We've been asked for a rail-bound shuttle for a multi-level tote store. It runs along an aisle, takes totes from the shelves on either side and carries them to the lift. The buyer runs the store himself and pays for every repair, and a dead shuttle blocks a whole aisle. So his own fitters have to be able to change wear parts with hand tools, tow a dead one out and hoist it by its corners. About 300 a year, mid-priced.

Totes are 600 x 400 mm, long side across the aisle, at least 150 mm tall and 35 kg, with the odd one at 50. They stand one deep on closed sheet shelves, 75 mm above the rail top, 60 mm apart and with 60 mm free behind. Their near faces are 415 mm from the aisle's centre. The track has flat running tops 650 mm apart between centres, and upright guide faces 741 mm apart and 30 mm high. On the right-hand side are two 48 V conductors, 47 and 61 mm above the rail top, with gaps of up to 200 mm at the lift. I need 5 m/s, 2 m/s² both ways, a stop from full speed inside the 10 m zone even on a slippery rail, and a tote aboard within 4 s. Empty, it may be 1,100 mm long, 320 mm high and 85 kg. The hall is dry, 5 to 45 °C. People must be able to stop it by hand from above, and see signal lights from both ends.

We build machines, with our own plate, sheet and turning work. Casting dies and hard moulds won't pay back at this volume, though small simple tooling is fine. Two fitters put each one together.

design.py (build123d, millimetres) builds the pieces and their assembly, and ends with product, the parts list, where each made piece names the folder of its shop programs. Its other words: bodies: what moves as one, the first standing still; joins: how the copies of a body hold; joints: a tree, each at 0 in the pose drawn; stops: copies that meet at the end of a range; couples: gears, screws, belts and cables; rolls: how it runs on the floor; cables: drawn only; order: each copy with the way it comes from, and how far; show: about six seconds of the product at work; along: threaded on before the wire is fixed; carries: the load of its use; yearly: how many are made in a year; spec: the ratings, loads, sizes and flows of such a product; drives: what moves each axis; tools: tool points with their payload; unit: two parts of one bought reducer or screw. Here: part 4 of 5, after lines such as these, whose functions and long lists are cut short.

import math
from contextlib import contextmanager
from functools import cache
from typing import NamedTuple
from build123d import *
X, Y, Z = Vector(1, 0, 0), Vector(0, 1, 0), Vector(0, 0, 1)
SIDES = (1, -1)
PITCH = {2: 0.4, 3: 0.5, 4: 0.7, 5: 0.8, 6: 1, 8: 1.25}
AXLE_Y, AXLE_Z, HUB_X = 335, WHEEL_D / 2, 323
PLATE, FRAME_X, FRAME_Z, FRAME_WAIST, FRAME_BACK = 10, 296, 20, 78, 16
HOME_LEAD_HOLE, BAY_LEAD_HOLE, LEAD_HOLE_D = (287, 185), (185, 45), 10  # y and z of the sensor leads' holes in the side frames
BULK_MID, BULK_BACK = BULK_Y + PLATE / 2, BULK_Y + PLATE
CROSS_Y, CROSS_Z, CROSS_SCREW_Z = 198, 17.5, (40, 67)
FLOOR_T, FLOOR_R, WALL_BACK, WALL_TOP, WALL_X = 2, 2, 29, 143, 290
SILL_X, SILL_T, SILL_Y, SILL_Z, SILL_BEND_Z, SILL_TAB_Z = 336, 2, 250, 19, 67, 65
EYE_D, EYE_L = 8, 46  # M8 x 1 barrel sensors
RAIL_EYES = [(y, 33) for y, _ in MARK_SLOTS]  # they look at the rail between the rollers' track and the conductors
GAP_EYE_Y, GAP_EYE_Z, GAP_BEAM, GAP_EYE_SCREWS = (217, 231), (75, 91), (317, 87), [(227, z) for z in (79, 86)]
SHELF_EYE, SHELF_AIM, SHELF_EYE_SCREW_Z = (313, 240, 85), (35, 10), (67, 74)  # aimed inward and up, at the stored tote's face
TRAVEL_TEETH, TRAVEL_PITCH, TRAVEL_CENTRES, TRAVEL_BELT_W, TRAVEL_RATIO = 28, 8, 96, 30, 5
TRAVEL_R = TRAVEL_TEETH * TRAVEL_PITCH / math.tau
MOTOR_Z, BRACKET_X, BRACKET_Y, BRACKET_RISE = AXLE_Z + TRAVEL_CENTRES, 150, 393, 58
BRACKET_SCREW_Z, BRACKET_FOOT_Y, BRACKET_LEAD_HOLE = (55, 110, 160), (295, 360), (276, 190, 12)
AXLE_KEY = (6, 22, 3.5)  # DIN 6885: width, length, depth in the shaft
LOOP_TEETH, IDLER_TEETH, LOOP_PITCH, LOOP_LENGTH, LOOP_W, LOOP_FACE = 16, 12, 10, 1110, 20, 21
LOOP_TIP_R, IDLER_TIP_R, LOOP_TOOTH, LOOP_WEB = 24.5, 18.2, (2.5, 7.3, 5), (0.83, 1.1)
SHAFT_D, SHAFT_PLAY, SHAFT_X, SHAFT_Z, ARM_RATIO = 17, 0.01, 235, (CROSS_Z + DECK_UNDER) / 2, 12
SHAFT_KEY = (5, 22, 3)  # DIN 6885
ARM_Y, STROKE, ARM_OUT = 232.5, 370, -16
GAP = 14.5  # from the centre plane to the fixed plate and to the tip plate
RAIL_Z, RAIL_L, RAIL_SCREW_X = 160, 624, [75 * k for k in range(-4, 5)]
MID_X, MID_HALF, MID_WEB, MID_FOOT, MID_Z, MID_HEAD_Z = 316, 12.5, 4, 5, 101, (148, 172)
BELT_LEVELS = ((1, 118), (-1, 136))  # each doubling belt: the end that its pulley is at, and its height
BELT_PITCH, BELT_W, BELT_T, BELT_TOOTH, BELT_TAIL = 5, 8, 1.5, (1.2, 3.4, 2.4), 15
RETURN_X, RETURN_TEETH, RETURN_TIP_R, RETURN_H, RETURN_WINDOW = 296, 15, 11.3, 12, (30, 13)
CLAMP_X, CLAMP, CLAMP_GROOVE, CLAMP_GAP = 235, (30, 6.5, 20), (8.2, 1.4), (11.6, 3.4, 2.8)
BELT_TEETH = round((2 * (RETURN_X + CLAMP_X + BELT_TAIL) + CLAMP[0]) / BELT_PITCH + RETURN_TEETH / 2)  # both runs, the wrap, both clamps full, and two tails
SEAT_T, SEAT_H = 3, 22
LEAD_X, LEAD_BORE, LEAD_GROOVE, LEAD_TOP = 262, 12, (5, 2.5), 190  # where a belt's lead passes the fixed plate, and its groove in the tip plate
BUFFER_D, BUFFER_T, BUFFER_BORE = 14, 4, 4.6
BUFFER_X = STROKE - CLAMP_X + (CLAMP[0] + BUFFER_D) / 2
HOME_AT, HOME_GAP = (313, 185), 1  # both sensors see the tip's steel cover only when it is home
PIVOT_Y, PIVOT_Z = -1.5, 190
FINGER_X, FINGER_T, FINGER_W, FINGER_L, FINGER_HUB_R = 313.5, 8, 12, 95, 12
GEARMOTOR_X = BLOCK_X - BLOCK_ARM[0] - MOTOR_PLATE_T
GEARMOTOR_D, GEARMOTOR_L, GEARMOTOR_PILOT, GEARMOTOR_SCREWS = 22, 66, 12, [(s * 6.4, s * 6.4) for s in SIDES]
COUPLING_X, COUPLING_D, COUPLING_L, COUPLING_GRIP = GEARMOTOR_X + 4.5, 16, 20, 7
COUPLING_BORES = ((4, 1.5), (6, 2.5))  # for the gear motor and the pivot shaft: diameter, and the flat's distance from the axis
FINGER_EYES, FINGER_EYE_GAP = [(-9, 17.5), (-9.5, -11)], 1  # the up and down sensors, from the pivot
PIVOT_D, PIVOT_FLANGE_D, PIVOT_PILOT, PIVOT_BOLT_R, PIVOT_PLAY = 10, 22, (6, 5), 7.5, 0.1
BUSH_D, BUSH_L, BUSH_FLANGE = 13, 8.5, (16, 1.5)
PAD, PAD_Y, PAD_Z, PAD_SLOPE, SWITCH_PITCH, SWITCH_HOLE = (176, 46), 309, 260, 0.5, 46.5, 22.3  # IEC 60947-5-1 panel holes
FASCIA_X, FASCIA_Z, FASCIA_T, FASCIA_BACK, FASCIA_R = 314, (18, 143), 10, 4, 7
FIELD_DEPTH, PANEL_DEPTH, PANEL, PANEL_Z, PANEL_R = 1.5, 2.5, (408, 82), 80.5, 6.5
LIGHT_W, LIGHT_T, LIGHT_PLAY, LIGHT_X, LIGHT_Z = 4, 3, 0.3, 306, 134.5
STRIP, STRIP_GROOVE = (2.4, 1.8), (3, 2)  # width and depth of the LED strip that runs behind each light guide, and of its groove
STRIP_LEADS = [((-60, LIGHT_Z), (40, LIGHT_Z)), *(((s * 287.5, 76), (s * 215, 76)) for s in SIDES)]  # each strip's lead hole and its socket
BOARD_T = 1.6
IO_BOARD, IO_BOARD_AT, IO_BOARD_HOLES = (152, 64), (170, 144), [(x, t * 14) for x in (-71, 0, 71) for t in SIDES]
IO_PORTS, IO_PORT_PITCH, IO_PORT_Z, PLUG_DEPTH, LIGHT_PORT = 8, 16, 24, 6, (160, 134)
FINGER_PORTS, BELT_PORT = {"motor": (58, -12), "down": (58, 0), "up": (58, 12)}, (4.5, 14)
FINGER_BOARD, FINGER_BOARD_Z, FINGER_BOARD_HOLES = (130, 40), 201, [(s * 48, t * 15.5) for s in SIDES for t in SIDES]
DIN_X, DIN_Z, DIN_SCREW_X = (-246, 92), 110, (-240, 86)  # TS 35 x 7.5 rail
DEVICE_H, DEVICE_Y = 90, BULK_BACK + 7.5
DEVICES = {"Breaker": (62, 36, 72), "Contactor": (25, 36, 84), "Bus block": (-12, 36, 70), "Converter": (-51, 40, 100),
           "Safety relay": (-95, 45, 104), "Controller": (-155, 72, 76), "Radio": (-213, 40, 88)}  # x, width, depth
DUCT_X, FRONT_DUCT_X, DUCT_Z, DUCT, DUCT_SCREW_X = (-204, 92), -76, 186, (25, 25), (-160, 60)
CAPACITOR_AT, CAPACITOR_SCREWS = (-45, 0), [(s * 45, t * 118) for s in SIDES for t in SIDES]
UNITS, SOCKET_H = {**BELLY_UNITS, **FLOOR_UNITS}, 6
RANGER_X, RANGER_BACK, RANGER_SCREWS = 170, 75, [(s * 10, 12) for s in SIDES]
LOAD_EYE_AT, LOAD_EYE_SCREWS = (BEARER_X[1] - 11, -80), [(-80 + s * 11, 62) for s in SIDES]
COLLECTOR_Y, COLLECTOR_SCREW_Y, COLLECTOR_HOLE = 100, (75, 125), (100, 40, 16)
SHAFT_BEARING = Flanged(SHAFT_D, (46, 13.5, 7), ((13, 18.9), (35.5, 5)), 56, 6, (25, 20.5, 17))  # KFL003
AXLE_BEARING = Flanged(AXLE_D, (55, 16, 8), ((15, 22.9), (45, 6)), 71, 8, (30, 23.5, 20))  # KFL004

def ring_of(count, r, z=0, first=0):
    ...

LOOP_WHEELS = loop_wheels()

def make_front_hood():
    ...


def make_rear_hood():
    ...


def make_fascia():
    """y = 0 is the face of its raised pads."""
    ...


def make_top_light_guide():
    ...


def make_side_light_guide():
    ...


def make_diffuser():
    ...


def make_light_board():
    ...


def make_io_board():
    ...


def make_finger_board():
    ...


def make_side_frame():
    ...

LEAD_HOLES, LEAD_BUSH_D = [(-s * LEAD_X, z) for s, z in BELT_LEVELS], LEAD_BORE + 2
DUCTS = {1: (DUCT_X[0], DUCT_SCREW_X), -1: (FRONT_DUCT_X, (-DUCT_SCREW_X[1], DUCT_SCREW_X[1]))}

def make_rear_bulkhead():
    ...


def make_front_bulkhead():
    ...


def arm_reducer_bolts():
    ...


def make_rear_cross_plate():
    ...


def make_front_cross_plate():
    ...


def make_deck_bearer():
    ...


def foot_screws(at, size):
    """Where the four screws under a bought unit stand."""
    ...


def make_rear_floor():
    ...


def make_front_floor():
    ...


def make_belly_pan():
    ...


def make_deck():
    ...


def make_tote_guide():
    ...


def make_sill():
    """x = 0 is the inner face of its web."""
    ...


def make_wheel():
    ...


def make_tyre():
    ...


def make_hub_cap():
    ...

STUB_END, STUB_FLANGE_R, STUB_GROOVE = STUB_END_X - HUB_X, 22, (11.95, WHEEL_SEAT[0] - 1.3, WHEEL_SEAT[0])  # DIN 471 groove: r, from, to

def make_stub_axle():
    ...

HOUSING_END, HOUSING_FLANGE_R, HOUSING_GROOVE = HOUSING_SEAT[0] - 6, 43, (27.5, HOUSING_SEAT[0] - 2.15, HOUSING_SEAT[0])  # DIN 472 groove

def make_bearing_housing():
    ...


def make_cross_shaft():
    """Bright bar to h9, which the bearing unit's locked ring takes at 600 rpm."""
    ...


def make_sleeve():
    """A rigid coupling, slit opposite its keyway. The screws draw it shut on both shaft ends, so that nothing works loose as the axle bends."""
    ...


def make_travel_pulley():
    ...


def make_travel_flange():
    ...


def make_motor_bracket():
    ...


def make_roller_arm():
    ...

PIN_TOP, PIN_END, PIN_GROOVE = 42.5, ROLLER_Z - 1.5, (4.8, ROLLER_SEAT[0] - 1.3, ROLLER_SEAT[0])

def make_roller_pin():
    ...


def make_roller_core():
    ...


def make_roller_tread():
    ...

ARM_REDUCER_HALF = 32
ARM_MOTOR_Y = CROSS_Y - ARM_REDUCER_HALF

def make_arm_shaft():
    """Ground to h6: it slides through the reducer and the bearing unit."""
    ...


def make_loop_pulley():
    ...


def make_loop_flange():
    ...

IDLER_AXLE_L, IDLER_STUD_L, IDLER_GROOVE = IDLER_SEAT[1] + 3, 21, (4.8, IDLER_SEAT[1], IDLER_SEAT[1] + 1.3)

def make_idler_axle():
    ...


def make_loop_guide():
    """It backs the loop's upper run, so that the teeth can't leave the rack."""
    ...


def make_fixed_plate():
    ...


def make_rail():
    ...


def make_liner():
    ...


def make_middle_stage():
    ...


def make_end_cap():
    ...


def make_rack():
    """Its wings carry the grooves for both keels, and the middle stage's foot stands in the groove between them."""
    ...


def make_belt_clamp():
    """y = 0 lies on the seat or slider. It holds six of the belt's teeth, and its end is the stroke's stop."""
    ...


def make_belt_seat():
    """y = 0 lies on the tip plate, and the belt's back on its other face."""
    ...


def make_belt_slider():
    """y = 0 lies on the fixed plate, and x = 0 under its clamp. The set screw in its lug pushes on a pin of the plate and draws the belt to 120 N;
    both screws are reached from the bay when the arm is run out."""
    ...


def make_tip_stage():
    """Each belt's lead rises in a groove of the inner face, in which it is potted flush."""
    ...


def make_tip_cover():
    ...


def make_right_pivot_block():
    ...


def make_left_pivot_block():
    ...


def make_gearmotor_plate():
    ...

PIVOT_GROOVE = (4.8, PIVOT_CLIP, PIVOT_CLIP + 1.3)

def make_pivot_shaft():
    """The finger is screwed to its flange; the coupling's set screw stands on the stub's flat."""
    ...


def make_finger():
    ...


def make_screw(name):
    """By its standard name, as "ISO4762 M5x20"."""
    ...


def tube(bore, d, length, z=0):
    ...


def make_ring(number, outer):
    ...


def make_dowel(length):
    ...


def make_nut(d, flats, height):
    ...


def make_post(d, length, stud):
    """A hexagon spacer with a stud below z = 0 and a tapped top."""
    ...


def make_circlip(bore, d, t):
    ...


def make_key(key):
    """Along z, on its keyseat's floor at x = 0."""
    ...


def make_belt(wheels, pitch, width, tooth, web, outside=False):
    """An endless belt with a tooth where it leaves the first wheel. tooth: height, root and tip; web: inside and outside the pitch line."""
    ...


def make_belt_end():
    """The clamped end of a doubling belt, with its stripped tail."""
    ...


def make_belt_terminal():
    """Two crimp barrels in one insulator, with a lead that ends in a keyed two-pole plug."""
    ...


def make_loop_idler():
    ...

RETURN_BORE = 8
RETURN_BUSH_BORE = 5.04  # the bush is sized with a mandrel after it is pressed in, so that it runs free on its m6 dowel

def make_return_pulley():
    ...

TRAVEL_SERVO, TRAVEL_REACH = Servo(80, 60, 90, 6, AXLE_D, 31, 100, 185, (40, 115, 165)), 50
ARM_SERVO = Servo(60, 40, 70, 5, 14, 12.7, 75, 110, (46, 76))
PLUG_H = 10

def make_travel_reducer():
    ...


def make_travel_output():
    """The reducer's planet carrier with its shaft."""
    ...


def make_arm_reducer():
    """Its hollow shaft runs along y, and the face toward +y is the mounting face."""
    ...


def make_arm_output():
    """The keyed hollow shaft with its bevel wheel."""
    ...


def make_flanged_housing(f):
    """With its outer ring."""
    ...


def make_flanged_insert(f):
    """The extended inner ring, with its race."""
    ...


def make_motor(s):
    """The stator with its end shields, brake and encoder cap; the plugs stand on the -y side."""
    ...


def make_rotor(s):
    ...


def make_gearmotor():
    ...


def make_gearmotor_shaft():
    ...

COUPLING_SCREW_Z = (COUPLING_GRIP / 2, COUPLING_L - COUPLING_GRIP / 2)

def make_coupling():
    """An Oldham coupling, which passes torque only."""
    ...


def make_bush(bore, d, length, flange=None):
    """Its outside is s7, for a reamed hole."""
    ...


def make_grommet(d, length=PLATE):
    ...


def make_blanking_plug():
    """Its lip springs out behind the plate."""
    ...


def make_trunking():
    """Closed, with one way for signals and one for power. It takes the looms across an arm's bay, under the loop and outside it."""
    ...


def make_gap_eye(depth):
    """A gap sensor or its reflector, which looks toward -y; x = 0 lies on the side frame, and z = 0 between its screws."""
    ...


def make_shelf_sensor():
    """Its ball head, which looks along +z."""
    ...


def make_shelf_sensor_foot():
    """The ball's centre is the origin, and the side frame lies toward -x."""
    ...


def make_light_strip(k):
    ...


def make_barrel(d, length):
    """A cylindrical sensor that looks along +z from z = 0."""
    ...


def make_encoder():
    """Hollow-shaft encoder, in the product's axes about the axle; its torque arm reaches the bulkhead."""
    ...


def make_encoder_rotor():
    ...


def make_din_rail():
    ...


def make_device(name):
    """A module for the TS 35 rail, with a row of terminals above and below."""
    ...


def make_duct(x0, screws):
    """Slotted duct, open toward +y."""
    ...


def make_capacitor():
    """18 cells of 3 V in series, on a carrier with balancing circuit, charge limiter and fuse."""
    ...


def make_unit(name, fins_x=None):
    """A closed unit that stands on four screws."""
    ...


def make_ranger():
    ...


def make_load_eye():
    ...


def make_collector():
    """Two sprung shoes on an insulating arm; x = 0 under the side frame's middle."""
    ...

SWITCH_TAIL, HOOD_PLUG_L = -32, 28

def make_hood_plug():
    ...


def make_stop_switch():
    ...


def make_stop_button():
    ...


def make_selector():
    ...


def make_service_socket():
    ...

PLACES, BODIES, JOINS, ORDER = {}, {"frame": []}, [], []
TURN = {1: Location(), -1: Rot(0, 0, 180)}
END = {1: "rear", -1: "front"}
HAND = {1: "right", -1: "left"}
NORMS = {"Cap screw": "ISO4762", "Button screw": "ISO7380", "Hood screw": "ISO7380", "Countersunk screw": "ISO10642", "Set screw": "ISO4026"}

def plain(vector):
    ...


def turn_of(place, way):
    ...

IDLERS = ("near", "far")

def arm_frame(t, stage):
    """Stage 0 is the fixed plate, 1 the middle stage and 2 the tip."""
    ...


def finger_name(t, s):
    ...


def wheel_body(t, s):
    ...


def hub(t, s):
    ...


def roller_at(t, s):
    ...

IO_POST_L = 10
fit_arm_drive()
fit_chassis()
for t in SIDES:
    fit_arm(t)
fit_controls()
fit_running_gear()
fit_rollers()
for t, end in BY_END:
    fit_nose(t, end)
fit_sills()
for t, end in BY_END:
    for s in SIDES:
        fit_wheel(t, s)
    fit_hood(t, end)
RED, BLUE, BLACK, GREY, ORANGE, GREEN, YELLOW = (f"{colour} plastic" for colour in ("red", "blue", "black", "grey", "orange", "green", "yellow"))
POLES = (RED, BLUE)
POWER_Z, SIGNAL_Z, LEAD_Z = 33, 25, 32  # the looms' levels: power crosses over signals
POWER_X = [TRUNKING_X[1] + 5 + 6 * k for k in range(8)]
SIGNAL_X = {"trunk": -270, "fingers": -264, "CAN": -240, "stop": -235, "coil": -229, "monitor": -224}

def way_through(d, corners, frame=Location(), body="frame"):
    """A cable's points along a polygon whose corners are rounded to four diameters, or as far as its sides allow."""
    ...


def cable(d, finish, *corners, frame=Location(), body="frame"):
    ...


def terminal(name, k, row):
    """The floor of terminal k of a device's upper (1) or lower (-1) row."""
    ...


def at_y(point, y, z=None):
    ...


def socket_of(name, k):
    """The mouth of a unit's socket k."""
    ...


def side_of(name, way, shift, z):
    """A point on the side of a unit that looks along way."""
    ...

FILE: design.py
def jumper(d, finish, a, b, y, z=None):
    return cable(d, finish, a, *([at_y(a, y), at_y(b, y)] if z is None else [at_y(a, y - 6), at_y(a, y, z), at_y(b, y, z), at_y(b, y - 6)]), b)


def io_port(k, row):
    return Vector(IO_BOARD_AT[0] + (k - (IO_PORTS - 1) / 2) * IO_PORT_PITCH, BULK_BACK + IO_POST_L + BOARD_T + PLUG_DEPTH, IO_BOARD_AT[1] + row * IO_PORT_Z)


def up_to_port(t, k, y, z, row=-1):
    """From a lane at y and z up to a port of the rear (t = 1) or the front IO board."""
    port = io_port(k, row)
    return [Vector(t * p.X, t * p.Y, p.Z) for p in (at_y(port, y, z), at_y(port, y), port)]


def into_duct(point, y, z):
    """From a terminal of the upper row to a lane of the duct."""
    out = point.Y + 22
    return [point, at_y(point, out), at_y(point, out, z), at_y(point, y, z)]


def duct_to_port(port, y, z, out):
    return [(DUCT_X[1] + 5, y, z), at_y(port, out, z + 12), at_y(port, out), port]


def power_cables():
    found = []
    for k, pole in enumerate(POLES):
        side = 6 * k - 3

        def from_device(name, pair):
            """From a device's underside, through the rear trunking."""
            x, lane, y = DEVICES[name][0] - 3 * side, POWER_X[2 * pair + k], 326 - 6 * (2 * pair + k)
            return [(x, y, DIN_Z - DEVICE_H / 2), (x, y, POWER_Z), (lane, y, POWER_Z)]

        def past_store(pair, end):
            """On along the rear cross plate, and forward beside the Supercapacitor."""
            lane = 6 * (2 * pair + k - 4)
            return [(POWER_X[2 * pair + k], 160 + lane, POWER_Z), (16 + lane, 160 + lane, POWER_Z), (16 + lane, end + side, POWER_Z)]

        outlet = side_of("Blocking diode", -X, 17 + side, CROSS_Z + 4)
        store, arm, travel = side_of("Store contactor", -X, 13 + side, POWER_Z), socket_of("Arm servo drive", 0), socket_of("Travel servo drive", 0)
        for t, shift in ((1, 0), (-1, -11)):
            entry, inlet = t * (COLLECTOR_Y - side), side_of("Blocking diode", Y * t, shift + side, COLLECTOR_HOLE[1] - 4)
            found.append(cable(5, pole, (326, entry, 17), (326, entry, COLLECTOR_HOLE[1]), (inlet.X, entry, COLLECTOR_HOLE[1]), inlet))
        found += [
            cable(5, pole, *from_device("Breaker", 3), *past_store(3, 109), (160, 109 + side, POWER_Z), outlet - X * 45, outlet),
            cable(5, pole, *from_device("Breaker", 1), (POWER_X[2 + k], store.Y, POWER_Z), store),
            cable(5, pole, side_of("Store contactor", X, 13 + side, POWER_Z), (CAPACITOR_AT[0] - 20, store.Y, POWER_Z)),
            cable(3, pole, side_of("Store contactor", -Y, side, POWER_Z), at_y(side_of("Store contactor", -Y, side, POWER_Z), side_of("Discharge resistor", Y, 0, 0).Y)),
            jumper(5, pole, terminal("Breaker", 1 + k, 1), terminal("Bus block", 3 - k, 1), 357 + 7 * k),
            jumper(5, pole, terminal("Bus block", 1 - k, -1), terminal("Contactor", 1 + k, -1), 358 + 9 * k),
            jumper(3, pole, terminal("Bus block", k, 1), terminal("Converter", 2 + k, 1), 374, 168 if pole == RED else None),
            cable(5, pole, *from_device("Contactor", 2), *past_store(2, arm.Y), arm + Y * side),
            cable(5, pole, *from_device("Contactor", 0), (POWER_X[k], side - 325, POWER_Z), (travel.X + side, side - 325, POWER_Z), travel + X * side),
            cable(4, pole, socket_of("Travel servo drive", 2) + X * side, at_y(socket_of("Travel servo drive", 2) + X * side, side_of("Brake resistor", -Y, 0, 0).Y)),
        ]
    for k, (d, finish) in enumerate(((8, ORANGE), (6, GREEN)), 1):
        start = socket_of("Arm servo drive", k)
        found.append(cable(d, finish, start, at_y(start, ARM_MOTOR_Y - ARM_SERVO.flange / 2 - PLUG_H)))
    for k, (z, d, finish) in enumerate(zip(TRAVEL_SERVO.plugs, (10, 5, 6), (ORANGE, BLACK, GREEN)), 3):
        start, plug = socket_of("Travel servo drive", k), Vector(BRACKET_X - TRAVEL_SERVO.reducer - z, -AXLE_Y - TRAVEL_SERVO.flange / 2 - PLUG_H, MOTOR_Z)
        if finish == BLACK:
            inlet, outlet = (socket_of("Brake relay", n) for n in range(2))
            found += [cable(d, finish, start, at_y(start, start.Y, 98), (start.X - 40, inlet.Y, 98), at_y(inlet, inlet.Y, 98), inlet),
                      cable(d, finish, outlet, at_y(outlet, outlet.Y, 130), at_y(plug, outlet.Y - 5, 130), at_y(plug, outlet.Y - 5), plug)]
        else:
            found.append(cable(d, finish, start, at_y(plug, start.Y), plug))
    return found


def from_terminal(point, y, lane):
    """From a terminal of the lower row down to the floor, and along it to a lane of the trunking."""
    return [point, at_y(point, y), at_y(point, y, SIGNAL_Z), (SIGNAL_X[lane], y, SIGNAL_Z)]


def control_cables():
    z, inlet, outlet = SIGNAL_Z, io_port(0, -1), io_port(0, 1)
    coil, monitor, sense = side_of("Store contactor", -X, -15, z), side_of("Rail monitor", Y, -10, z), side_of("Blocking diode", -X, -18, CROSS_Z + 4)
    found = [
        jumper(4, GREY, terminal("Converter", 1, 1), terminal("Safety relay", 3, 1), 384),
        jumper(4, GREY, terminal("Converter", 0, -1), terminal("Controller", 7, -1), 384, 100),
        jumper(4, GREY, terminal("Converter", 1, -1), terminal("Radio", 3, -1), 390, 106),
        jumper(4, YELLOW, terminal("Safety relay", 4, -1), terminal("Contactor", 3, -1), 398),
        jumper(4, GREY, terminal("Safety relay", 0, 1), terminal("Controller", 5, 1), 374),
        jumper(5, GREEN, terminal("Controller", 1, 1), terminal("Radio", 2, 1), 364),
        cable(4, GREY, *into_duct(terminal("Converter", 0, 1), 269, 180), (DUCT_X[1] + 8, 269, 180), (DUCT_X[1] + 8, 299, 178), at_y(inlet, 299), inlet),
        cable(4, GREEN, *into_duct(terminal("Controller", 6, 1), 269, 186), *duct_to_port(io_port(1, 1), 269, 186, 298)),
        cable(4, YELLOW, *into_duct(terminal("Safety relay", 4, 1), 269, 192), *duct_to_port(io_port(5, 1), 269, 192, 298)),
        cable(4, YELLOW, *from_terminal(terminal("Safety relay", 0, -1), 396, "fingers"), (SIGNAL_X["fingers"], -290, z), (SIGNAL_X["fingers"], -290, 96),
              (-254, -308, 112), (-254, -308, 150), *up_to_port(-1, 5, 308, 150, 1)[1:]),
        cable(4, YELLOW, *from_terminal(terminal("Safety relay", 2, -1), 381, "coil"), (SIGNAL_X["coil"], coil.Y, z), coil),
        cable(4, YELLOW, *from_terminal(terminal("Safety relay", 3, -1), 376, "monitor"), (SIGNAL_X["monitor"], 148, z), (42, 148, z), (42, 70, z), at_y(monitor, 70), monitor),
        cable(4, GREY, sense, side_of("Rail monitor", X, 20, sense.Z)),
        cable(6, GREY, outlet, at_y(outlet, 315), at_y(outlet, 315, z), at_y(outlet, 403, z), (SIGNAL_X["trunk"], 403, z), (SIGNAL_X["trunk"], -300, z),
              (-250, -314, 46), *up_to_port(-1, 0, 314, 46)),
    ]
    for k, (finish, lane, source, y) in enumerate(((YELLOW, "stop", terminal("Safety relay", 1, -1), 386), (GREEN, "CAN", terminal("Controller", 5, -1), 391))):
        arrives, leaves, travel = socket_of("Arm servo drive", k + 3), socket_of("Arm servo drive", 6 - k), socket_of("Travel servo drive", 1) + X * (3 - 6 * k)
        there, back, x = -134 - 5 * k, -149 + 5 * k, -254 - 5 * k
        found += [cable(4, finish, *from_terminal(source, y, lane), (SIGNAL_X[lane], there, z), at_y(arrives, there), arrives),
                  cable(4, finish, leaves, at_y(leaves, back), (x, back, z), (x, -345 - 5 * k, z), at_y(travel, -345 - 5 * k), travel)]
    # Each hood lead has a service loop, long enough to lift the hood 220 and reach its plug
    relay = side_of("Brake relay", Y, 0, LEAD_Z)
    leads = ((BLACK, 2.1 - SWITCH_PITCH, [relay, at_y(relay, 280), at_y(relay, 315, 45)]), (GREEN, -2.1 - SWITCH_PITCH, [terminal("Controller", 4, 1)]),
             (GREY, 0, [terminal("Safety relay", 1, 1)]), (YELLOW, SWITCH_PITCH, [terminal("Safety relay", 2, 1)]))
    for k, (finish, x, source) in enumerate(leads):
        out, level = 386 + 6 * k, 157.5 + 5.5 * k
        found.append(cable(4, finish, *source, at_y(source[-1], out), at_y(source[-1] + X * 20, out, level), (150, out, level), (150, 338, level), (x, 338, level), (x, PAD_Y, level),
                           (x, PAD_Y, PAD_Z + SWITCH_TAIL - HOOD_PLUG_L)))
    found.append(cable(4, BLACK, (258, AXLE_Y, AXLE_Z + 36), (258, AXLE_Y, 145), at_y(io_port(7, -1), AXLE_Y, 145), *up_to_port(1, 7, 305, 0)[1:]))
    x, y = LOAD_EYE_AT
    found.append(cable(3, BLACK, (x, y - 16, 68), (x, y - 34, 68), (x - 10, -180, 42), (-231, -180, 42), (-231, -205, z), (-231, -290, z), *up_to_port(-1, 7, 290, 50)))
    return found


def bay_leads(s):
    """The rail, shelf and gap sensors of side s, as far as the side frame's inner face."""
    (y, z), inside = BAY_LEAD_HOLE, s * (FRAME_X - 2)
    rail = [[(s * (SILL_X - 2 - EYE_L), *at)] for at in RAIL_EYES]
    shelf = [[(s * 308, t * (SHELF_EYE[1] - 4.5), 66), (s * 308, t * 227, 66), (s * 318, t * 212, z + 2), (s * 318, t * y, z + 2), (inside, t * y, z + 2)] for t in SIDES]
    gap = [(s * 309, -s * 220, GAP_EYE_Z[0]), (s * 309, -s * 220, 67), (s * 323, -s * 200, z - 2), (s * 323, -s * y, z - 2), (inside, -s * y, z - 2)]
    return [*rail, *shelf, gap]

def bay_cables():
    """Those of the +x side cross under the arm shaft to the front IO board; those of the -x side go to the rear one."""
    (hole, high), (eye, rail_z), z = (BAY_LEAD_HOLE[0], BAY_LEAD_HOLE[1] + 2), RAIL_EYES[0], SIGNAL_Z
    right = [[(272, eye, rail_z), (272, -40, rail_z), (272, -110, z)], [(277, -eye, rail_z), (277, -40, rail_z), (277, -110, z)],
             [(282, hole, high), (282, 140, 52), (282, -40, 52), (282, -120, z)],
             [(283, -hole, high), (276, -168, 36)], [(286, -hole, high - 4), (282, -172, 29)]]
    left = [[(-254, eye, rail_z), (-254, 70, LEAD_Z)], [(-250, -eye, rail_z), (-250, 70, LEAD_Z)],
            [(-280, hole, high), (-280, 146, high), (-262, 146, LEAD_Z + 4), (-262, 176, LEAD_Z)],
            [(-283, -hole, high), (-283, 30, high), (-258, 100, LEAD_Z)],
            [(-284, hole, high - 4), (-284, 154, high - 4), (-266, 154, LEAD_Z), (-266, 176, LEAD_Z)]]
    found = []
    for k, (lead, way) in enumerate(zip(bay_leads(1), right)):
        y, x, out = -156 - 4 * k, -249 + 3.5 * k, 309 - 4 * k
        join = (way[-1][0], y, z) if way[-1][2] == z else (way[-1][0] - 24, y, z)
        found.append(cable(3, BLACK, *lead, *way, join, (x, y, z), (x, -out, z), *up_to_port(-1, 1 + k, out, z)))
    for k, (lead, way) in enumerate(sorted(zip(bay_leads(-1), left), key=lambda pair: -pair[1][-1][0])):
        x = way[-1][0]
        found.append(cable(3, BLACK, *lead, *way, (x, 86 - x, LEAD_Z), at_y(io_port(1 + k, -1), 86 - x, LEAD_Z), *up_to_port(1, 1 + k, 296, LEAD_Z)))
    return found


def end_cables(t, end):
    """What else each IO board serves; the front's are the rear's, turned half round."""
    (hole_y, hole_z), lane_z = HOME_LEAD_HOLE, BRACKET_LEAD_HOLE[1]
    home = {s: [(s * HOME_AT[0], ARM_Y + MID_HALF + HOME_GAP + 27, hole_z), (s * HOME_AT[0], hole_y, hole_z), (s * 280, hole_y, hole_z)] for s in SIDES}
    light, ranger, near = io_port(4, 1), (RANGER_X, end - RANGER_BACK - 10), io_port(6, 1)
    runs = [
        [*home[1], at_y(near, 303, hole_z), at_y(near, 296), near],
        [*home[-1], (-240, 278, lane_z), *duct_to_port(io_port(2, 1), 278, lane_z, 303)],
        [(*ranger, FRAME_Z - FLOOR_T), (*ranger, 42), *up_to_port(1, 6, 296, 42)],
        [light, at_y(light, 370), (LIGHT_PORT[0], end - 19, 160), (LIGHT_PORT[0], end - 19, LIGHT_PORT[1] + 3)],
    ]
    board, back = end - WALL_BACK - FLOOR_T + 8 + BOARD_T + 2.5, end - FASCIA_BACK - LIGHT_T - STRIP_GROOVE[1]
    strips = [cable(1, pole, (x, back - FIELD_DEPTH * (z == LIGHT_Z), z + side), (x, board, z + side), (u, board, v + side), frame=TURN[t])
              for (x, z), (u, v) in STRIP_LEADS for pole, side in zip(POLES, (0.55, -0.55))]
    return [cable(3, BLACK, *corners, frame=TURN[t]) for corners in runs] + strips


BELT_Y, BELT_R = GAP - SEAT_T - BELT_T / 2, RETURN_TIP_R + BELT_T / 2


def round_pulley(t, s, z):
    mid = arm_frame(t, 1)
    return [[f"{END[t]} middle", plain((mid * Pos(s * RETURN_X + x, y, z)).position), plain(turn_of(mid, way))]
            for x, y, way in ((0, BELT_R, X * s), (s * BELT_R, 0, -Y), (0, -BELT_R, X * -s))]


def arm_cables(t):
    """Each doubling belt as one conductor, with its leads from the IO board and to the Finger board; and the leads of the fingers."""
    tip, body, lane_z, top = arm_frame(t, 2), f"{END[t]} tip", BRACKET_LEAD_HOLE[1], FINGER_BOARD_Z + BELT_PORT[1]
    found, plug, sunk, ((far_x, far_z), (near_x, near_z)) = [], MID_HALF - 5 - BOARD_T - PLUG_DEPTH, -GAP - LEAD_GROOVE[1] / 2, LEAD_HOLES
    to_port = [[(far_x, 274, far_z), (far_x, 274, lane_z), *duct_to_port(io_port(3, 1), 274, lane_z, 308)], [(near_x, 296, near_z), *up_to_port(1, 7, 296, 0, 1)[1:]]]
    for (s, z), behind in zip(BELT_LEVELS, to_port):
        grip, x = -s * (CLAMP_X - CLAMP[0] / 2), -s * LEAD_X
        fixed_lead = [*behind[::-1], (x - 2 * s, ARM_Y + BELT_Y, z), (grip, ARM_Y + BELT_Y, z)]
        tip_lead = [(grip, -BELT_Y, z), (x + 6 * s, -BELT_Y, z), (x, -12.5, z), (x, sunk, z + 8), (x, sunk, LEAD_TOP - 7), (x, -13, LEAD_TOP + 2),
                    (x, -13, 211), (-s * 200, -13, 211), (-s * 60, -9, 220), (-s * BELT_PORT[0], -9, top), (-s * BELT_PORT[0], plug, top)]
        found.append({"d": BELT_T, "finish": "black rubber", "through": [*way_through(BELT_T, fixed_lead, TURN[t]), *round_pulley(t, s, z), *way_through(BELT_T, tip_lead, tip, body)]})
    for s in SIDES:
        sources = [(GEARMOTOR_X - GEARMOTOR_L, 0, 0), *((FINGER_X - FINGER_EYE_GAP - 27, u, v) for u, v in FINGER_EYES[::-1])]
        for (x, u, v), (px, pz) in zip(sources, FINGER_PORTS.values()):
            start, z = Vector(s * x, PIVOT_Y + u, PIVOT_Z + v), FINGER_BOARD_Z + pz
            found.append(cable(2, BLACK, start, (s * 150, start.Y, start.Z), (s * 100, -9, z), (s * px, -9, z), (s * px, plug, z), frame=tip, body=body))
    return found


def copies(name, piece):
    return [place * piece for place in PLACES[name]]


if __name__ == "__main__":
    assembly = Compound(children=[
        *copies("Rear cross plate", make_rear_cross_plate()),  # Rear cross plate
        *copies("Deck bearer", make_deck_bearer()),  # Deck bearer
        *copies("Front cross plate", make_front_cross_plate()),  # Front cross plate
        *copies("Arm shaft", make_arm_shaft()),  # Arm shaft
        *copies("Loop pulley", make_loop_pulley()),  # Loop pulley
        *copies("Loop flange", make_loop_flange()),  # Loop flange
        *copies("Idler axle", make_idler_axle()),  # Idler axle
        *copies("Side frame", make_side_frame()),  # Side frame
        *copies("Rear bulkhead", make_rear_bulkhead()),  # Rear bulkhead
        *copies("Loop guide", make_loop_guide()),  # Loop guide
        *copies("Front bulkhead", make_front_bulkhead()),  # Front bulkhead
        *copies("Motor bracket", make_motor_bracket()),  # Motor bracket
        *copies("Belly pan", make_belly_pan()),  # Belly pan
        *copies("Deck", make_deck()),  # Deck
        *copies("Tote guide", make_tote_guide()),  # Tote guide
        *copies("Middle stage", make_middle_stage()),  # Middle stage
        *copies("Rack", make_rack()),  # Rack
        *copies("Liner", make_liner()),  # Liner
        *copies("End cap", make_end_cap()),  # End cap
        *copies("Rail", make_rail()),  # Rail
        *copies("Fixed plate", make_fixed_plate()),  # Fixed plate
        *copies("Belt seat", make_belt_seat()),  # Belt seat
        *copies("Belt slider", make_belt_slider()),  # Belt slider
        *copies("Belt clamp", make_belt_clamp()),  # Belt clamp
        *copies("Tip stage", make_tip_stage()),  # Tip stage
        *copies("Right pivot block", make_right_pivot_block()),  # Right pivot block
        *copies("Pivot shaft", make_pivot_shaft()),  # Pivot shaft
        *copies("Gearmotor plate", make_gearmotor_plate()),  # Gearmotor plate
        *copies("Finger", make_finger()),  # Finger
        *copies("Left pivot block", make_left_pivot_block()),  # Left pivot block
        *copies("Tip cover", make_tip_cover()),  # Tip cover
        *copies("Finger board", make_finger_board()),  # Finger board
        *copies("IO board", make_io_board()),  # IO board
        *copies("Cross shaft", make_cross_shaft()),  # Cross shaft
        *copies("Travel pulley", make_travel_pulley()),  # Travel pulley
        *copies("Travel flange", make_travel_flange()),  # Travel flange
        *copies("Sleeve", make_sleeve()),  # Sleeve
        *copies("Bearing housing", make_bearing_housing()),  # Bearing housing
        *copies("Stub axle", make_stub_axle()),  # Stub axle
        *copies("Roller core", make_roller_core()),  # Roller core
        *copies("Roller tread", make_roller_tread()),  # Roller tread
        *copies("Roller pin", make_roller_pin()),  # Roller pin
        *copies("Roller arm", make_roller_arm()),  # Roller arm
        *copies("Rear floor", make_rear_floor()),  # Rear floor
        *copies("Light board", make_light_board()),  # Light board
        *copies("Fascia", make_fascia()),  # Fascia
        *copies("Top light guide", make_top_light_guide()),  # Top light guide
        *copies("Side light guide", make_side_light_guide()),  # Side light guide
        *copies("Diffuser", make_diffuser()),  # Diffuser
        *copies("Front floor", make_front_floor()),  # Front floor
        *copies("Sill", make_sill()),  # Sill
        *copies("Wheel", make_wheel()),  # Wheel
        *copies("Tyre", make_tyre()),  # Tyre
        *copies("Hub cap", make_hub_cap()),  # Hub cap
        *copies("Rear hood", make_rear_hood()),  # Rear hood
        *copies("Front hood", make_front_hood()),  # Front hood
        *copies("Trunking", make_trunking()),  # Trunking
        *copies("Shaft bearing housing", make_flanged_housing(SHAFT_BEARING)),  # Shaft bearing housing
        *copies("Shaft bearing insert", make_flanged_insert(SHAFT_BEARING)),  # Shaft bearing insert
        *copies("Axle bearing housing", make_flanged_housing(AXLE_BEARING)),  # Axle bearing housing
        *copies("Axle bearing insert", make_flanged_insert(AXLE_BEARING)),  # Axle bearing insert
        *copies("Loop idler", make_loop_idler()),  # Loop idler
        *copies("Idler bearing outer ring", make_ring("6000", True)),  # Idler bearing outer ring
        *copies("Idler bearing inner ring", make_ring("6000", False)),  # Idler bearing inner ring
        *copies("Arm reducer", make_arm_reducer()),  # Arm reducer
        *copies("Arm motor", make_motor(ARM_SERVO)),  # Arm motor
        *copies("Arm output", make_arm_output()),  # Arm output
        *copies("Arm rotor", make_rotor(ARM_SERVO)),  # Arm rotor
        *copies("Key 5x22", make_key(SHAFT_KEY)),  # Key 5x22
        *copies("Washer M8", tube(8.4, 16, 1.6)),  # Washer M8
        *copies("Idler circlip", make_circlip(2 * IDLER_GROOVE[0], 13.5, 1)),  # Idler circlip
        *copies("Loop belt", make_belt(LOOP_WHEELS, LOOP_PITCH, LOOP_W, LOOP_TOOTH, LOOP_WEB, True)),  # Loop belt
        *copies("Grommet 10", make_grommet(10)),  # Grommet 10
        *copies("Grommet 16", make_grommet(16)),  # Grommet 16
        *copies("Blanking plug", make_blanking_plug()),  # Blanking plug
        *copies("Dowel 5x20", make_dowel(20)),  # Dowel 5x20
        *copies("Load sensor", make_load_eye()),  # Load sensor
        *copies("Supercapacitor", make_capacitor()),  # Supercapacitor
        *copies("Arm servo drive", make_unit("Arm servo drive", 0)),  # Arm servo drive
        *copies("Blocking diode", make_unit("Blocking diode")),  # Blocking diode
        *copies("Rail monitor", make_unit("Rail monitor")),  # Rail monitor
        *copies("Store contactor", make_unit("Store contactor")),  # Store contactor
        *copies("Discharge resistor", make_unit("Discharge resistor", 0)),  # Discharge resistor
        *copies("Return pulley", make_return_pulley()),  # Return pulley
        *copies("Return bush", make_bush(RETURN_BUSH_BORE, RETURN_BORE, RETURN_H)),  # Return bush
        *copies("Dowel 5x28", make_dowel(28)),  # Dowel 5x28
        *copies("Dowel 5x16", make_dowel(16)),  # Dowel 5x16
        *copies("Buffer", tube(BUFFER_BORE, BUFFER_D, BUFFER_T)),  # Buffer
        *copies("Dowel 5x45", make_dowel(45)),  # Dowel 5x45
        *copies("Dowel 5x14", make_dowel(14)),  # Dowel 5x14
        *copies("Belt end", make_belt_end()),  # Belt end
        *copies("Belt terminal", make_belt_terminal()),  # Belt terminal
        *copies("Finger bush", make_bush(PIVOT_D + 0.02, BUSH_D, BUSH_L, BUSH_FLANGE)),  # Finger bush
        *copies("Pivot circlip", make_circlip(2 * PIVOT_GROOVE[0], 13.5, 1)),  # Pivot circlip
        *copies("Finger coupling", make_coupling()),  # Finger coupling
        *copies("Finger sensor", make_barrel(4, 27)),  # Finger sensor
        *copies("Finger gearmotor", make_gearmotor()),  # Finger gearmotor
        *copies("Finger gearmotor shaft", make_gearmotor_shaft()),  # Finger gearmotor shaft
        *copies("Standoff M3x5", tube(3, 4.2, 5)),  # Standoff M3x5
        *copies("Home sensor", make_barrel(5, 27)),  # Home sensor
        *copies("Home sensor nut", make_nut(5, 7, 2.5)),  # Home sensor nut
        *copies("Cable bush", make_grommet(LEAD_BUSH_D, 15)),  # Cable bush
        *copies("Mounting rail", make_din_rail()),  # Mounting rail
        *copies("Breaker", make_device("Breaker")),  # Breaker
        *copies("Contactor", make_device("Contactor")),  # Contactor
        *copies("Bus block", make_device("Bus block")),  # Bus block
        *copies("Converter", make_device("Converter")),  # Converter
        *copies("Safety relay", make_device("Safety relay")),  # Safety relay
        *copies("Controller", make_device("Controller")),  # Controller
        *copies("Radio", make_device("Radio")),  # Radio
        *copies("Rear duct", make_duct(*DUCTS[1])),  # Rear duct
        *copies("Post M3x10", make_post(3, 10, 6)),  # Post M3x10
        *copies("Front duct", make_duct(*DUCTS[-1])),  # Front duct
        *copies("Key 6x22", make_key(AXLE_KEY)),  # Key 6x22
        *copies("Wheel bearing outer ring", make_ring("6205", True)),  # Wheel bearing outer ring
        *copies("Wheel bearing inner ring", make_ring("6205", False)),  # Wheel bearing inner ring
        *copies("Housing circlip", make_circlip(46.5, 2 * HOUSING_GROOVE[0], 2)),  # Housing circlip
        *copies("Axle circlip", make_circlip(2 * STUB_GROOVE[0], 30, 1.2)),  # Axle circlip
        *copies("Travel reducer", make_travel_reducer()),  # Travel reducer
        *copies("Travel motor", make_motor(TRAVEL_SERVO)),  # Travel motor
        *copies("Travel output", make_travel_output()),  # Travel output
        *copies("Travel rotor", make_rotor(TRAVEL_SERVO)),  # Travel rotor
        *copies("Washer M6", tube(6.4, 12, 1.6)),  # Washer M6
        *copies("Travel belt", make_belt([(0, 0, TRAVEL_R), (0, TRAVEL_CENTRES, TRAVEL_R)], TRAVEL_PITCH, TRAVEL_BELT_W, (3.2, 5.1, 2.2), (0.62, 1.5))),  # Travel belt
        *copies("Encoder", make_encoder()),  # Encoder
        *copies("Encoder hub", make_encoder_rotor()),  # Encoder hub
        *copies("Roller bearing outer ring", make_ring("6000", True)),  # Roller bearing outer ring
        *copies("Roller bearing inner ring", make_ring("6000", False)),  # Roller bearing inner ring
        *copies("Roller circlip", make_circlip(2 * PIN_GROOVE[0], 13.5, 1)),  # Roller circlip
        *copies("Nut M8", make_nut(8, 13, 6.8)),  # Nut M8
        *copies("Standoff M3x8", tube(3, 4.2, 8)),  # Standoff M3x8
        *copies("Insert M4", tube(4, 5, 6, -6)),  # Insert M4
        *copies("Post M4x15", make_post(4, 15, 5)),  # Post M4x15
        *copies("Range finder", make_ranger()),  # Range finder
        *copies("Travel servo drive", make_unit("Travel servo drive", 62)),  # Travel servo drive
        *copies("Brake resistor", make_unit("Brake resistor", 0)),  # Brake resistor
        *copies("Brake relay", make_unit("Brake relay")),  # Brake relay
        *copies("Top light strip", make_light_strip(0)),  # Top light strip
        *copies("Side light strip", make_light_strip(1)),  # Side light strip
        *copies("Rail sensor", make_barrel(EYE_D, EYE_L)),  # Rail sensor
        *copies("Shelf sensor", make_shelf_sensor()),  # Shelf sensor
        *copies("Shelf sensor foot", make_shelf_sensor_foot()),  # Shelf sensor foot
        *copies("Gap sensor", make_gap_eye(6.5)),  # Gap sensor
        *copies("Gap reflector", make_gap_eye(3)),  # Gap reflector
        *copies("Sensor nut", make_nut(EYE_D, 13, 4)),  # Sensor nut
        *copies("Post M4x30", make_post(4, 30, 8)),  # Post M4x30
        *copies("Collector", make_collector()),  # Collector
        *copies("Post M4x33", make_post(4, 33, 8)),  # Post M4x33
        *copies("Post M4x32", make_post(4, 32, 8)),  # Post M4x32
        *copies("Service socket", make_service_socket()),  # Service socket
        *copies("Selector", make_selector()),  # Selector
        *copies("Stop switch", make_stop_switch()),  # Stop switch
        *copies("Stop button", make_stop_button()),  # Stop button
        *copies("Switch nut", make_nut(22, 27, 4)),  # Switch nut
        *copies("Hood plug", make_hood_plug()),  # Hood plug
        *copies("Post M4x35", make_post(4, 35, 8)),  # Post M4x35
        *copies("Cap screw M5x20", make_screw("ISO4762 M5x20")),  # Cap screw M5x20
        *copies("Set screw M4x4", make_screw("ISO4026 M4x4")),  # Set screw M4x4
        *copies("Set screw M5x5", make_screw("ISO4026 M5x5")),  # Set screw M5x5
        *copies("Cap screw M4x60", make_screw("ISO4762 M4x60")),  # Cap screw M4x60
        *copies("Countersunk screw M3x8", make_screw("ISO10642 M3x8")),  # Countersunk screw M3x8
        *copies("Set screw M4x20", make_screw("ISO4026 M4x20")),  # Set screw M4x20
        *copies("Cap screw M5x8", make_screw("ISO4762 M5x8")),  # Cap screw M5x8
        *copies("Cap screw M2x6", make_screw("ISO4762 M2x6")),  # Cap screw M2x6
        *copies("Set screw M3x5", make_screw("ISO4026 M3x5")),  # Set screw M3x5
        *copies("Cap screw M5x25", make_screw("ISO4762 M5x25")),  # Cap screw M5x25
        *copies("Countersunk screw M6x20", make_screw("ISO10642 M6x20")),  # Countersunk screw M6x20
        *copies("Cap screw M3x20", make_screw("ISO4762 M3x20")),  # Cap screw M3x20
        *copies("Button screw M4x8", make_screw("ISO7380 M4x8")),  # Button screw M4x8
        *copies("Button screw M5x10", make_screw("ISO7380 M5x10")),  # Button screw M5x10
        *copies("Button screw M3x8", make_screw("ISO7380 M3x8")),  # Button screw M3x8
        *copies("Cap screw M3x12", make_screw("ISO4762 M3x12")),  # Cap screw M3x12
        *copies("Cap screw M3x8", make_screw("ISO4762 M3x8")),  # Cap screw M3x8
        *copies("Countersunk screw M4x12", make_screw("ISO10642 M4x12")),  # Countersunk screw M4x12
        *copies("Countersunk screw M3x12", make_screw("ISO10642 M3x12")),  # Countersunk screw M3x12
        *copies("Countersunk screw M4x10", make_screw("ISO10642 M4x10")),  # Countersunk screw M4x10
        *copies("Button screw M3x6", make_screw("ISO7380 M3x6")),  # Button screw M3x6
        *copies("Countersunk screw M4x16", make_screw("ISO10642 M4x16")),  # Countersunk screw M4x16
        *copies("Set screw M6x6", make_screw("ISO4026 M6x6")),  # Set screw M6x6
        *copies("Cap screw M6x16", make_screw("ISO4762 M6x16")),  # Cap screw M6x16
        *copies("Cap screw M8x16", make_screw("ISO4762 M8x16")),  # Cap screw M8x16
        *copies("Set screw M4x5", make_screw("ISO4026 M4x5")),  # Set screw M4x5
        *copies("Cap screw M6x20", make_screw("ISO4762 M6x20")),  # Cap screw M6x20
        *copies("Cap screw M4x8", make_screw("ISO4762 M4x8")),  # Cap screw M4x8
        *copies("Hood screw M4x8", make_screw("ISO7380 M4x8")),  # Hood screw M4x8
    ])

# ---------------------------------------------------------------- the product

PLATE_ALLOY, SHEET_ALLOY, PROFILE_ALLOY, STEEL, ACETAL = "aluminium 6061-T6", "aluminium 5052-H32", "aluminium 6063-T6", "steel C45", "acetal (POM)"
MADE = [
    (PLATE_ALLOY, "aluminium", ["Side frame", "Rear bulkhead", "Front bulkhead", "Rear cross plate", "Front cross plate", "Deck bearer", "Motor bracket", "Fixed plate",
                                "Wheel", "Hub cap", "Bearing housing", "Travel pulley", "Loop pulley", "Right pivot block", "Left pivot block", "Rail", "Belt slider", "Belt clamp"]),
    (PLATE_ALLOY, "black aluminium", ["Roller core"]),
    (SHEET_ALLOY, "aluminium", ["Belt seat", "Travel flange", "Loop flange"]),
    ("galvanised steel DX51D", "zinc steel", ["Rear floor", "Front floor", "Belly pan", "Tip cover"]),
    (PROFILE_ALLOY, "aluminium", ["Middle stage", "Tip stage"]),
    ("stainless steel 304", "stainless steel", ["Deck", "Sill", "End cap", "Gearmotor plate"]),
    (STEEL, "zinc steel", ["Roller arm", "Finger"]),
    (STEEL, "blackened steel", ["Stub axle", "Cross shaft", "Sleeve", "Arm shaft", "Idler axle", "Roller pin", "Pivot shaft"]),
    (ACETAL, "white plastic", ["Liner", "Rack"]),
    (ACETAL, "#b4b7bb plastic", ["Tote guide"]),
    (ACETAL, "black plastic", ["Loop guide"]),
    ("TPU", "#38383a rubber", ["Tyre", "Roller tread"]),
    ("ABS", "#e8683f paint", ["Front hood", "Rear hood"]),
    ("ABS", "#262626 plastic", ["Fascia"]),
    ("acrylic", "#2ee6e6 plastic", ["Top light guide", "Side light guide"]),
    ("acrylic", "white plastic", ["Diffuser"]),
    ("FR4", "green plastic", ["Light board", "IO board", "Finger board"]),
]


def thread(d, start, end, male=False, pitch=None):
    return {"male": male, "d": d, "pitch": pitch or PITCH[d], "from": plain(start), "to": plain(end)}


def unit(name, finish, grams, *threads, **more):
    return {"bought": name, "finish": finish, "grams": grams, **({"threads": list(threads)} if threads else {}), **more}


def servo_pieces(name, motor, reducer, grams, holes):
    title = f"{motor} with {reducer}"
    return {f"{name} reducer": unit(title, "aluminium", grams[0], *holes), f"{name} output": unit(title, "steel", grams[1]),
            f"{name} motor": unit(title, "black paint", grams[2]), f"{name} rotor": unit(title, "steel", grams[3])}


def flanged_pieces(name, f, number, grams):
    title, (ring, _, screw_z) = f"self-aligning flanged ball bearing unit {number}, bore {f.bore}", f.ring
    return {f"{name} bearing housing": unit(title, "zinc steel", grams[0]),
            f"{name} bearing insert": unit(title, "steel", grams[1], thread(4, (0, f.bore / 2, screw_z), (0, ring / 2, screw_z)))}


def post_piece(name):
    d, length = map(int, name.split("M")[-1].split("x"))
    stud = 6 if d == 3 else 5 if length < 20 else 8
    return unit(f"hexagon spacer M{d} x {length}, male-female", "zinc steel", round(0.018 * d * d * length, 1),
                thread(d, (0, 0, 0), (0, 0, -stud), True), thread(d, (0, 0, length), (0, 0, length - min(length - 1, 10))))


def foot_threads(points, depth):
    return [thread(4, (x, y, 0), (x, y, depth)) for x, y in points]


def standing_unit(name, title, finish, grams):
    return {name: unit(title, finish, grams, *foot_threads(foot_screws((0, 0), UNITS[name][1]), 9))}


def barrel_thread(d, length, pitch):
    return thread(d, (0, 0, -1), (0, 0, -length), True, pitch)


PANEL_THREADS = (thread(22, (0, 0, 0), (0, 0, -15), True, 1), thread(12, (0, 0, SWITCH_TAIL), (0, 0, SWITCH_TAIL - 8), True, 1))
SHELF_SENSOR = "diffuse photoelectric sensor with a ball head in a clamping foot, range 300 mm, 24 V PNP"
STOP_BUTTON = "emergency stop button 22 mm, latching, two NC contacts 24 V 2 A"
GEARMOTOR = "DC gear motor 22 mm, 24 V 6 W, 104:1, 0.5 N m"
ENCODER = "hollow-shaft encoder 58 mm, 24 V, 1024 lines, with clamp ring and torque arm"
BOUGHT = {
    **{name: {"bought": f"{NORMS[name.rsplit(' ', 1)[0]]} {name.split()[-1]}", "finish": "stainless steel"} for name in PLACES if " screw " in name},
    "Hood screw M4x8": {"bought": "ISO7380 M4x8", "finish": "#b8502f paint"},
    **{name: {"bought": f"ISO2338 {name.split()[-1]}"} for name in PLACES if name.startswith("Dowel")},
    **{name: post_piece(name) for name in PLACES if name.startswith("Post")},
    **{f"{name} bearing {ring} ring": {"bought": f"BEARING {number}"} for name, number in (("Wheel", 6205), ("Idler", 6000), ("Roller", 6000)) for ring in ("inner", "outer")},
    "Nut M8": {"bought": "ISO4032 M8", "finish": "blackened steel"},
    **{f"Washer M{d}": {"bought": f"ISO7089 M{d}"} for d in (6, 8)},
    "Standoff M3x5": {"bought": "STANDOFF M3x5"},
    "Standoff M3x8": {"bought": "STANDOFF M3x8"},
    "Insert M4": {"bought": "INSERT M4x6"},
    "Key 5x22": unit("parallel key DIN 6885 A 5 x 5 x 22", "steel", 4),
    "Key 6x22": unit("parallel key DIN 6885 A 6 x 6 x 22", "steel", 6),
    **{f"{name} circlip": unit(f"circlip {norm}", "blackened steel", grams, material="spring steel", flexible=True)
       for name, norm, grams in (*((name, "DIN 471 10 x 1", 0.4) for name in ("Idler", "Pivot", "Roller")), ("Axle", "DIN 471 25 x 1.2", 1.9), ("Housing", "DIN 472 52 x 2", 8))},
    "Return bush": unit("sintered bronze bush 5 x 8 x 12", "bronze", 2.5),
    "Finger bush": unit("flanged sintered bronze bush 10 x 13 x 10", "bronze", 4.3),
    "Finger coupling": unit("Oldham coupling 16 x 20, bores 4 and 6, 1.5 N m", "aluminium", 8, *(thread(3, (d / 2, 0, z), (COUPLING_D / 2, 0, z)) for (d, _), z in zip(COUPLING_BORES, COUPLING_SCREW_Z))),
    "Buffer": unit("polyurethane buffer ring 4.6 x 14 x 4", "black rubber", 0.6, material="rubber"),
    "Belt end": unit(f"end of an open timing belt {BELT_W} AT5, {BELT_TEETH * BELT_PITCH} long, 500 N, with conducting steel cords", "black rubber", 1, material="rubber"),
    "Belt terminal": unit("insulated two-pole crimp terminal 3 A, with lead and keyed plug", "light grey plastic", 1.5),
    "Return pulley": unit("timing idler AT5, 15 teeth, two flanges, bore 8", "aluminium", 12),
    "Loop idler": unit("timing idler AT10, 12 teeth, two flanges, bore 26", "aluminium", 30),
    "Loop belt": unit(f"double-sided timing belt {LOOP_W} DAT10-{LOOP_LENGTH}, high-flex steel cords for {IDLER_TEETH} teeth, 730 N on seven teeth", "#d8d2c0 rubber", 165, material="rubber"),
    "Travel belt": unit("high-power timing belt HTD 416-8M-30, 1900 N", "black rubber", 72, material="rubber"),
    **flanged_pieces("Shaft", SHAFT_BEARING, "KFL003", (100, 45)),
    **flanged_pieces("Axle", AXLE_BEARING, "KFL004", (150, 65)),
    **servo_pieces("Travel", "servo motor 48 V 1000 W 3.2 N m, brake 24 V 11 W, absolute encoder,", "planetary reducer 5:1, output in taper rollers for 3 kN", (1500, 600, 3100, 700),
                   [thread(TRAVEL_SERVO.screw, at, Vector(at) - Z * 12) for at in ring_of(4, TRAVEL_SERVO.bolts / 2)]),
    **servo_pieces("Arm", "servo motor 48 V 400 W 1.27 N m, absolute encoder,", "right-angle reducer 12:1, 30 N m, hollow shaft 17", (1100, 250, 950, 250),
                   [thread(ARM_SERVO.screw, (u, ARM_REDUCER_HALF, v), (u, ARM_REDUCER_HALF - 12, v)) for u, v in arm_reducer_bolts()]),
    "Finger gearmotor": unit(GEARMOTOR, "steel", 105, *(thread(2, (u, v, 0), (u, v, -5)) for u, v in GEARMOTOR_SCREWS)),
    "Finger gearmotor shaft": unit(GEARMOTOR, "steel", 4),
    "Encoder": unit(ENCODER, "black paint", 180),
    "Encoder hub": unit(ENCODER, "steel", 70),
    "Finger sensor": unit("inductive sensor 4 mm, range 2.5 mm, 24 V PNP", "stainless steel", 3),
    "Home sensor": unit("inductive sensor M5, range 2.5 mm, 24 V PNP", "stainless steel", 4, barrel_thread(5, 27, 0.5)),
    "Rail sensor": unit("photoelectric mark sensor M8, 24 V PNP", "black plastic", 10, barrel_thread(EYE_D, EYE_L, 1)),
    "Shelf sensor": unit(SHELF_SENSOR, "black plastic", 4),
    "Shelf sensor foot": unit(SHELF_SENSOR, "black plastic", 2),
    "Gap sensor": unit("miniature retro-reflective photoelectric sensor, 24 V PNP", "black plastic", 5),
    "Gap reflector": unit("miniature prism reflector on an angle foot", "black plastic", 1.5),
    **{f"{name} light strip": unit(f"self-adhesive COB LED strip 24 V {watts} W, cyan, {length} long", "#2ee6e6 plastic", grams)
       for name, watts, length, grams in (("Top", 1.5, 614, 4), ("Side", 0.3, 125, 1))},
    "Sensor nut": {"bought": "ISO4035 M8x1", "finish": "nickel"},
    "Home sensor nut": unit("sensor nut M5 x 0.5", "nickel", 0.5, thread(5, (0, 0, 0), (0, 0, 2.5), pitch=0.5)),

    "Cable bush": unit("cable bush 14 x 15", "black plastic", 0.5, material="PA6"),
    **{name: unit(f"ribbed cable bush {name.split()[-1]} x {PLATE}", "black plastic", 0.8, material="PA6") for name in PLACES if name.startswith("Grommet")},
    "Trunking": unit("self-adhesive two-way trunking 110 x 18, 65 long", "grey plastic", 36, material="PVC"),
    "Blanking plug": unit("blind rubber grommet 16 x 10", "black rubber", 1.2, material="rubber"),
    "Load sensor": unit("miniature photoelectric sensor, 24 V PNP", "black plastic", 15),
    "Range finder": unit("laser range finder 24 V 1 W", "black plastic", 30, *(thread(3, (x, y, 0), (x, y, -8)) for x, y in RANGER_SCREWS)),
    "Supercapacitor": unit("supercapacitor module 54 V 15 F with balancing circuit, 20 A charge limiter and 40 A slow fuse", "#274b9b plastic", 1500, *foot_threads(CAPACITOR_SCREWS, 8)),
    **standing_unit("Arm servo drive", "servo drive 48 V 12 A, 36 A peak, CAN, quick stop, STO", "#3a3d42 paint", 420),
    **standing_unit("Travel servo drive", "servo drive 48 V 30 A, 90 A peak, CAN, quick stop, STO, brake output, chopper 52 V 70 A", "#3a3d42 paint", 850),
    **standing_unit("Brake resistor", "aluminium-clad brake resistor 0.75 ohm 200 W, 3.6 kW for 2 s", "aluminium", 480),
    **standing_unit("Brake relay", "brake release relay, two changeover contacts 24 V 2 A, coil 24 V 0.5 W, with fuse and polarity diode", "dark grey plastic", 60),
    **standing_unit("Discharge resistor", "aluminium-clad resistor 12 ohm 200 W", "aluminium", 480),
    **standing_unit("Blocking diode", "dual ideal-diode module 60 V 50 A, with a 40 A fuse at each inlet", "#3a3d42 paint", 110),
    **standing_unit("Rail monitor", "undervoltage monitor 48 V, trips 0.2 s after both its inputs fall under 40 V, two contacts 24 V 2 A", "dark grey plastic", 70),
    **standing_unit("Store contactor", "DC changeover contactor 48 V 100 A, coil 24 V 4 W", "dark grey plastic", 330),
    "Collector": unit("two-pole current collector 48 V 40 A, for conductor rails at 14 pitch", "#c9a227 plastic", 160),
    "Mounting rail": unit("mounting rail TS 35 x 7.5", "zinc steel", 120),
    "Breaker": unit("DC circuit breaker 2-pole 40 A, with rail clip", "light grey plastic", 240),
    "Contactor": unit("DC contactor 48 V 80 A, coil 24 V 4 W, with rail clip", "dark grey plastic", 480),
    "Bus block": unit("two-pole distribution block 100 A with one way fused at 6 A, with rail clip", "#2d62b8 plastic", 130),
    "Converter": unit("DC/DC converter 48 V to 24 V 5 A, with rail clip", "aluminium", 500),
    "Safety relay": unit("configurable safety relay 24 V, two channels, instant and delayed outputs 4 A, with rail clip", "#e6c619 plastic", 330),
    "Controller": unit("motion controller 24 V 8 W, CAN and Ethernet, with rail clip", "dark grey plastic", 420),
    "Radio": unit("wireless client 24 V 5 W, with aerial and rail clip", "aluminium", 380),
    "Rear duct": unit("slotted wiring duct 25 x 25, 296 long", "grey plastic", 39),
    "Front duct": unit("slotted wiring duct 25 x 25, 168 long", "grey plastic", 23),
    "Service socket": unit("service socket 22 mm with cap, Ethernet and 24 V for the brake", "black plastic", 25, *PANEL_THREADS),
    "Selector": unit("selector switch 22 mm, off-manual-auto, 24 V 2 A", "black plastic", 30, *PANEL_THREADS),
    "Stop switch": unit(STOP_BUTTON, "nickel", 30, *PANEL_THREADS),
    "Stop button": unit(STOP_BUTTON, "#ee1c24 plastic", 10),
    "Hood plug": unit("keyed cable socket M12, eight poles", "black plastic", 10, thread(12, (0, 0, 0), (0, 0, -9), pitch=1)),
    "Switch nut": unit("panel nut M22 x 1", "black plastic", 1.5, thread(22, (0, 0, 0), (0, 0, 4), pitch=1)),
}


def hinge(name, at, axis, on="frame", moves=None, **more):
    return {"name": name, "type": "hinge", "on": on, "moves": moves or name, "at": plain(at), "axis": plain(axis), **more}


def slide(name, t, on, moves):
    return {"name": name, "type": "slide", "on": on, "moves": moves, "at": [0, t * ARM_Y, RAIL_Z], "axis": [1, 0, 0], "range": REACH}


def copy_at(name, point):
    """The copy of a piece that stands nearest to a point."""
    return f"{name}-{1 + min(range(len(PLACES[name])), key=lambda k: (PLACES[name][k].position - Vector(point)).length)}"


def on_arm(t, stage, point):
    return (arm_frame(t, stage) * Pos(point)).position


REACH = [-STROKE - ARM_OUT, STROKE - ARM_OUT]
CORNERS = [(t, s) for t in SIDES for s in SIDES]
MIDDLE_JOINT = {1: "reach", -1: "front middle"}
FINGERS_DOWN = {s: {finger_name(t, s * t): 90 for t in SIDES} for s in SIDES}
LOOP_FEED = LOOP_TEETH * LOOP_PITCH / 360  # mm a degree
RATED_KG, ARM_PEAK = 35, 700

product = {
    "name": "Two-way tote shuttle",
    "yearly": 300,
    "pieces": {**{name: {"folder": name.lower().replace(" ", "_"), "material": material, "finish": finish} for material, finish, names in MADE for name in names}, **BOUGHT},
    "bodies": BODIES,
    "joins": JOINS,
    "joints": [
        hinge("travel", (0, -AXLE_Y, AXLE_Z), X, moves="drive axle"),
        *(hinge(wheel_body(1, s), hub(1, s).position, X) for s in SIDES),
        *(hinge(f"{END[t]} {HAND[s]} roller", roller_at(t, s), Z) for t, s in CORNERS),
        *(hinge(f"travel {part}", (BRACKET_X, -AXLE_Y, MOTOR_Z), X) for part in ("output", "rotor")),
        *(slide(MIDDLE_JOINT[t], t, "frame", f"{END[t]} middle") for t in SIDES),
        *(slide(f"{END[t]} tip", t, f"{END[t]} middle", f"{END[t]} tip") for t in SIDES),
        hinge("arm shaft", (SHAFT_X, 0, SHAFT_Z), Y),
        hinge("arm rotor", (SHAFT_X, ARM_MOTOR_Y, SHAFT_Z), X),
        *(hinge(f"{END[t]} {name} idler", (x, t * ARM_Y, z), Y) for t in SIDES for name, (x, z, _) in zip(IDLERS, LOOP_WHEELS)),
        *(hinge(f"{END[t]} {HAND[s * t]} return pulley", on_arm(t, 1, (s * RETURN_X, 0, z)), Z, f"{END[t]} middle") for t in SIDES for s, z in BELT_LEVELS),
        *(hinge(finger_name(t, s), on_arm(t, 2, (s * FINGER_X, PIVOT_Y, PIVOT_Z)), X * t, f"{END[t]} tip", range=[0, 90]) for t, s in CORNERS),
    ],
    "stops": [
        *({"joint": joint, "at": -side * s * t * STROKE - ARM_OUT,
           "between": [copy_at("Buffer", on_arm(t, 1, (s * BUFFER_X, side * MID_WEB, z))), copy_at("Belt clamp", on_arm(t, 1 - side, (-s * CLAMP_X, side * GAP, z)))]}
          for t in SIDES for s, z in BELT_LEVELS for side, joint in ((1, MIDDLE_JOINT[t]), (-1, f"{END[t]} tip"))),
    ],
    "couples": [
        {"follows": "travel output", "drive": "travel", "between": ["Travel pulley-2", "Travel pulley-1"], "belt": "Travel belt-1"},
        {"follows": "travel rotor", "drive": "travel output", "ratio": TRAVEL_RATIO, "between": ["Travel rotor-1", "Travel output-1"], "unit": True},
        {"follows": "arm shaft", "drive": "reach", "ratio": 1 / LOOP_FEED, "between": ["Loop pulley-1", "Rack-1"], "belt": "Loop belt-1"},
        {"follows": "front middle", "drive": "arm shaft", "ratio": LOOP_FEED, "between": ["Rack-2", "Loop pulley-2"], "belt": "Loop belt-2"},
        *({"follows": f"{END[t]} {name} idler", "drive": "arm shaft", "between": [copy_at("Loop idler", (x, t * ARM_Y, z)), f"Loop pulley-{k}"], "belt": f"Loop belt-{k}"}
          for k, t in enumerate(SIDES, 1) for name, (x, z, _) in zip(IDLERS, LOOP_WHEELS)),
        {"follows": "arm rotor", "drive": "arm shaft", "ratio": ARM_RATIO, "between": ["Arm rotor-1", "Arm output-1"], "unit": True},
        # Each tip is drawn out and back by two opposed toothed belts, whose free runs stand among the cables
        *({"follows": f"{END[t]} tip", "drive": MIDDLE_JOINT[t], "ratio": 1, "cable": True} for t in SIDES),
    ],
    "rolls": {"along": [0, -1, 0], "driven_by": "travel",
              "wheels": [*(["travel", copy_at("Tyre", hub(-1, s).position)] for s in SIDES), *([wheel_body(1, s), copy_at("Tyre", hub(1, s).position)] for s in SIDES)]},
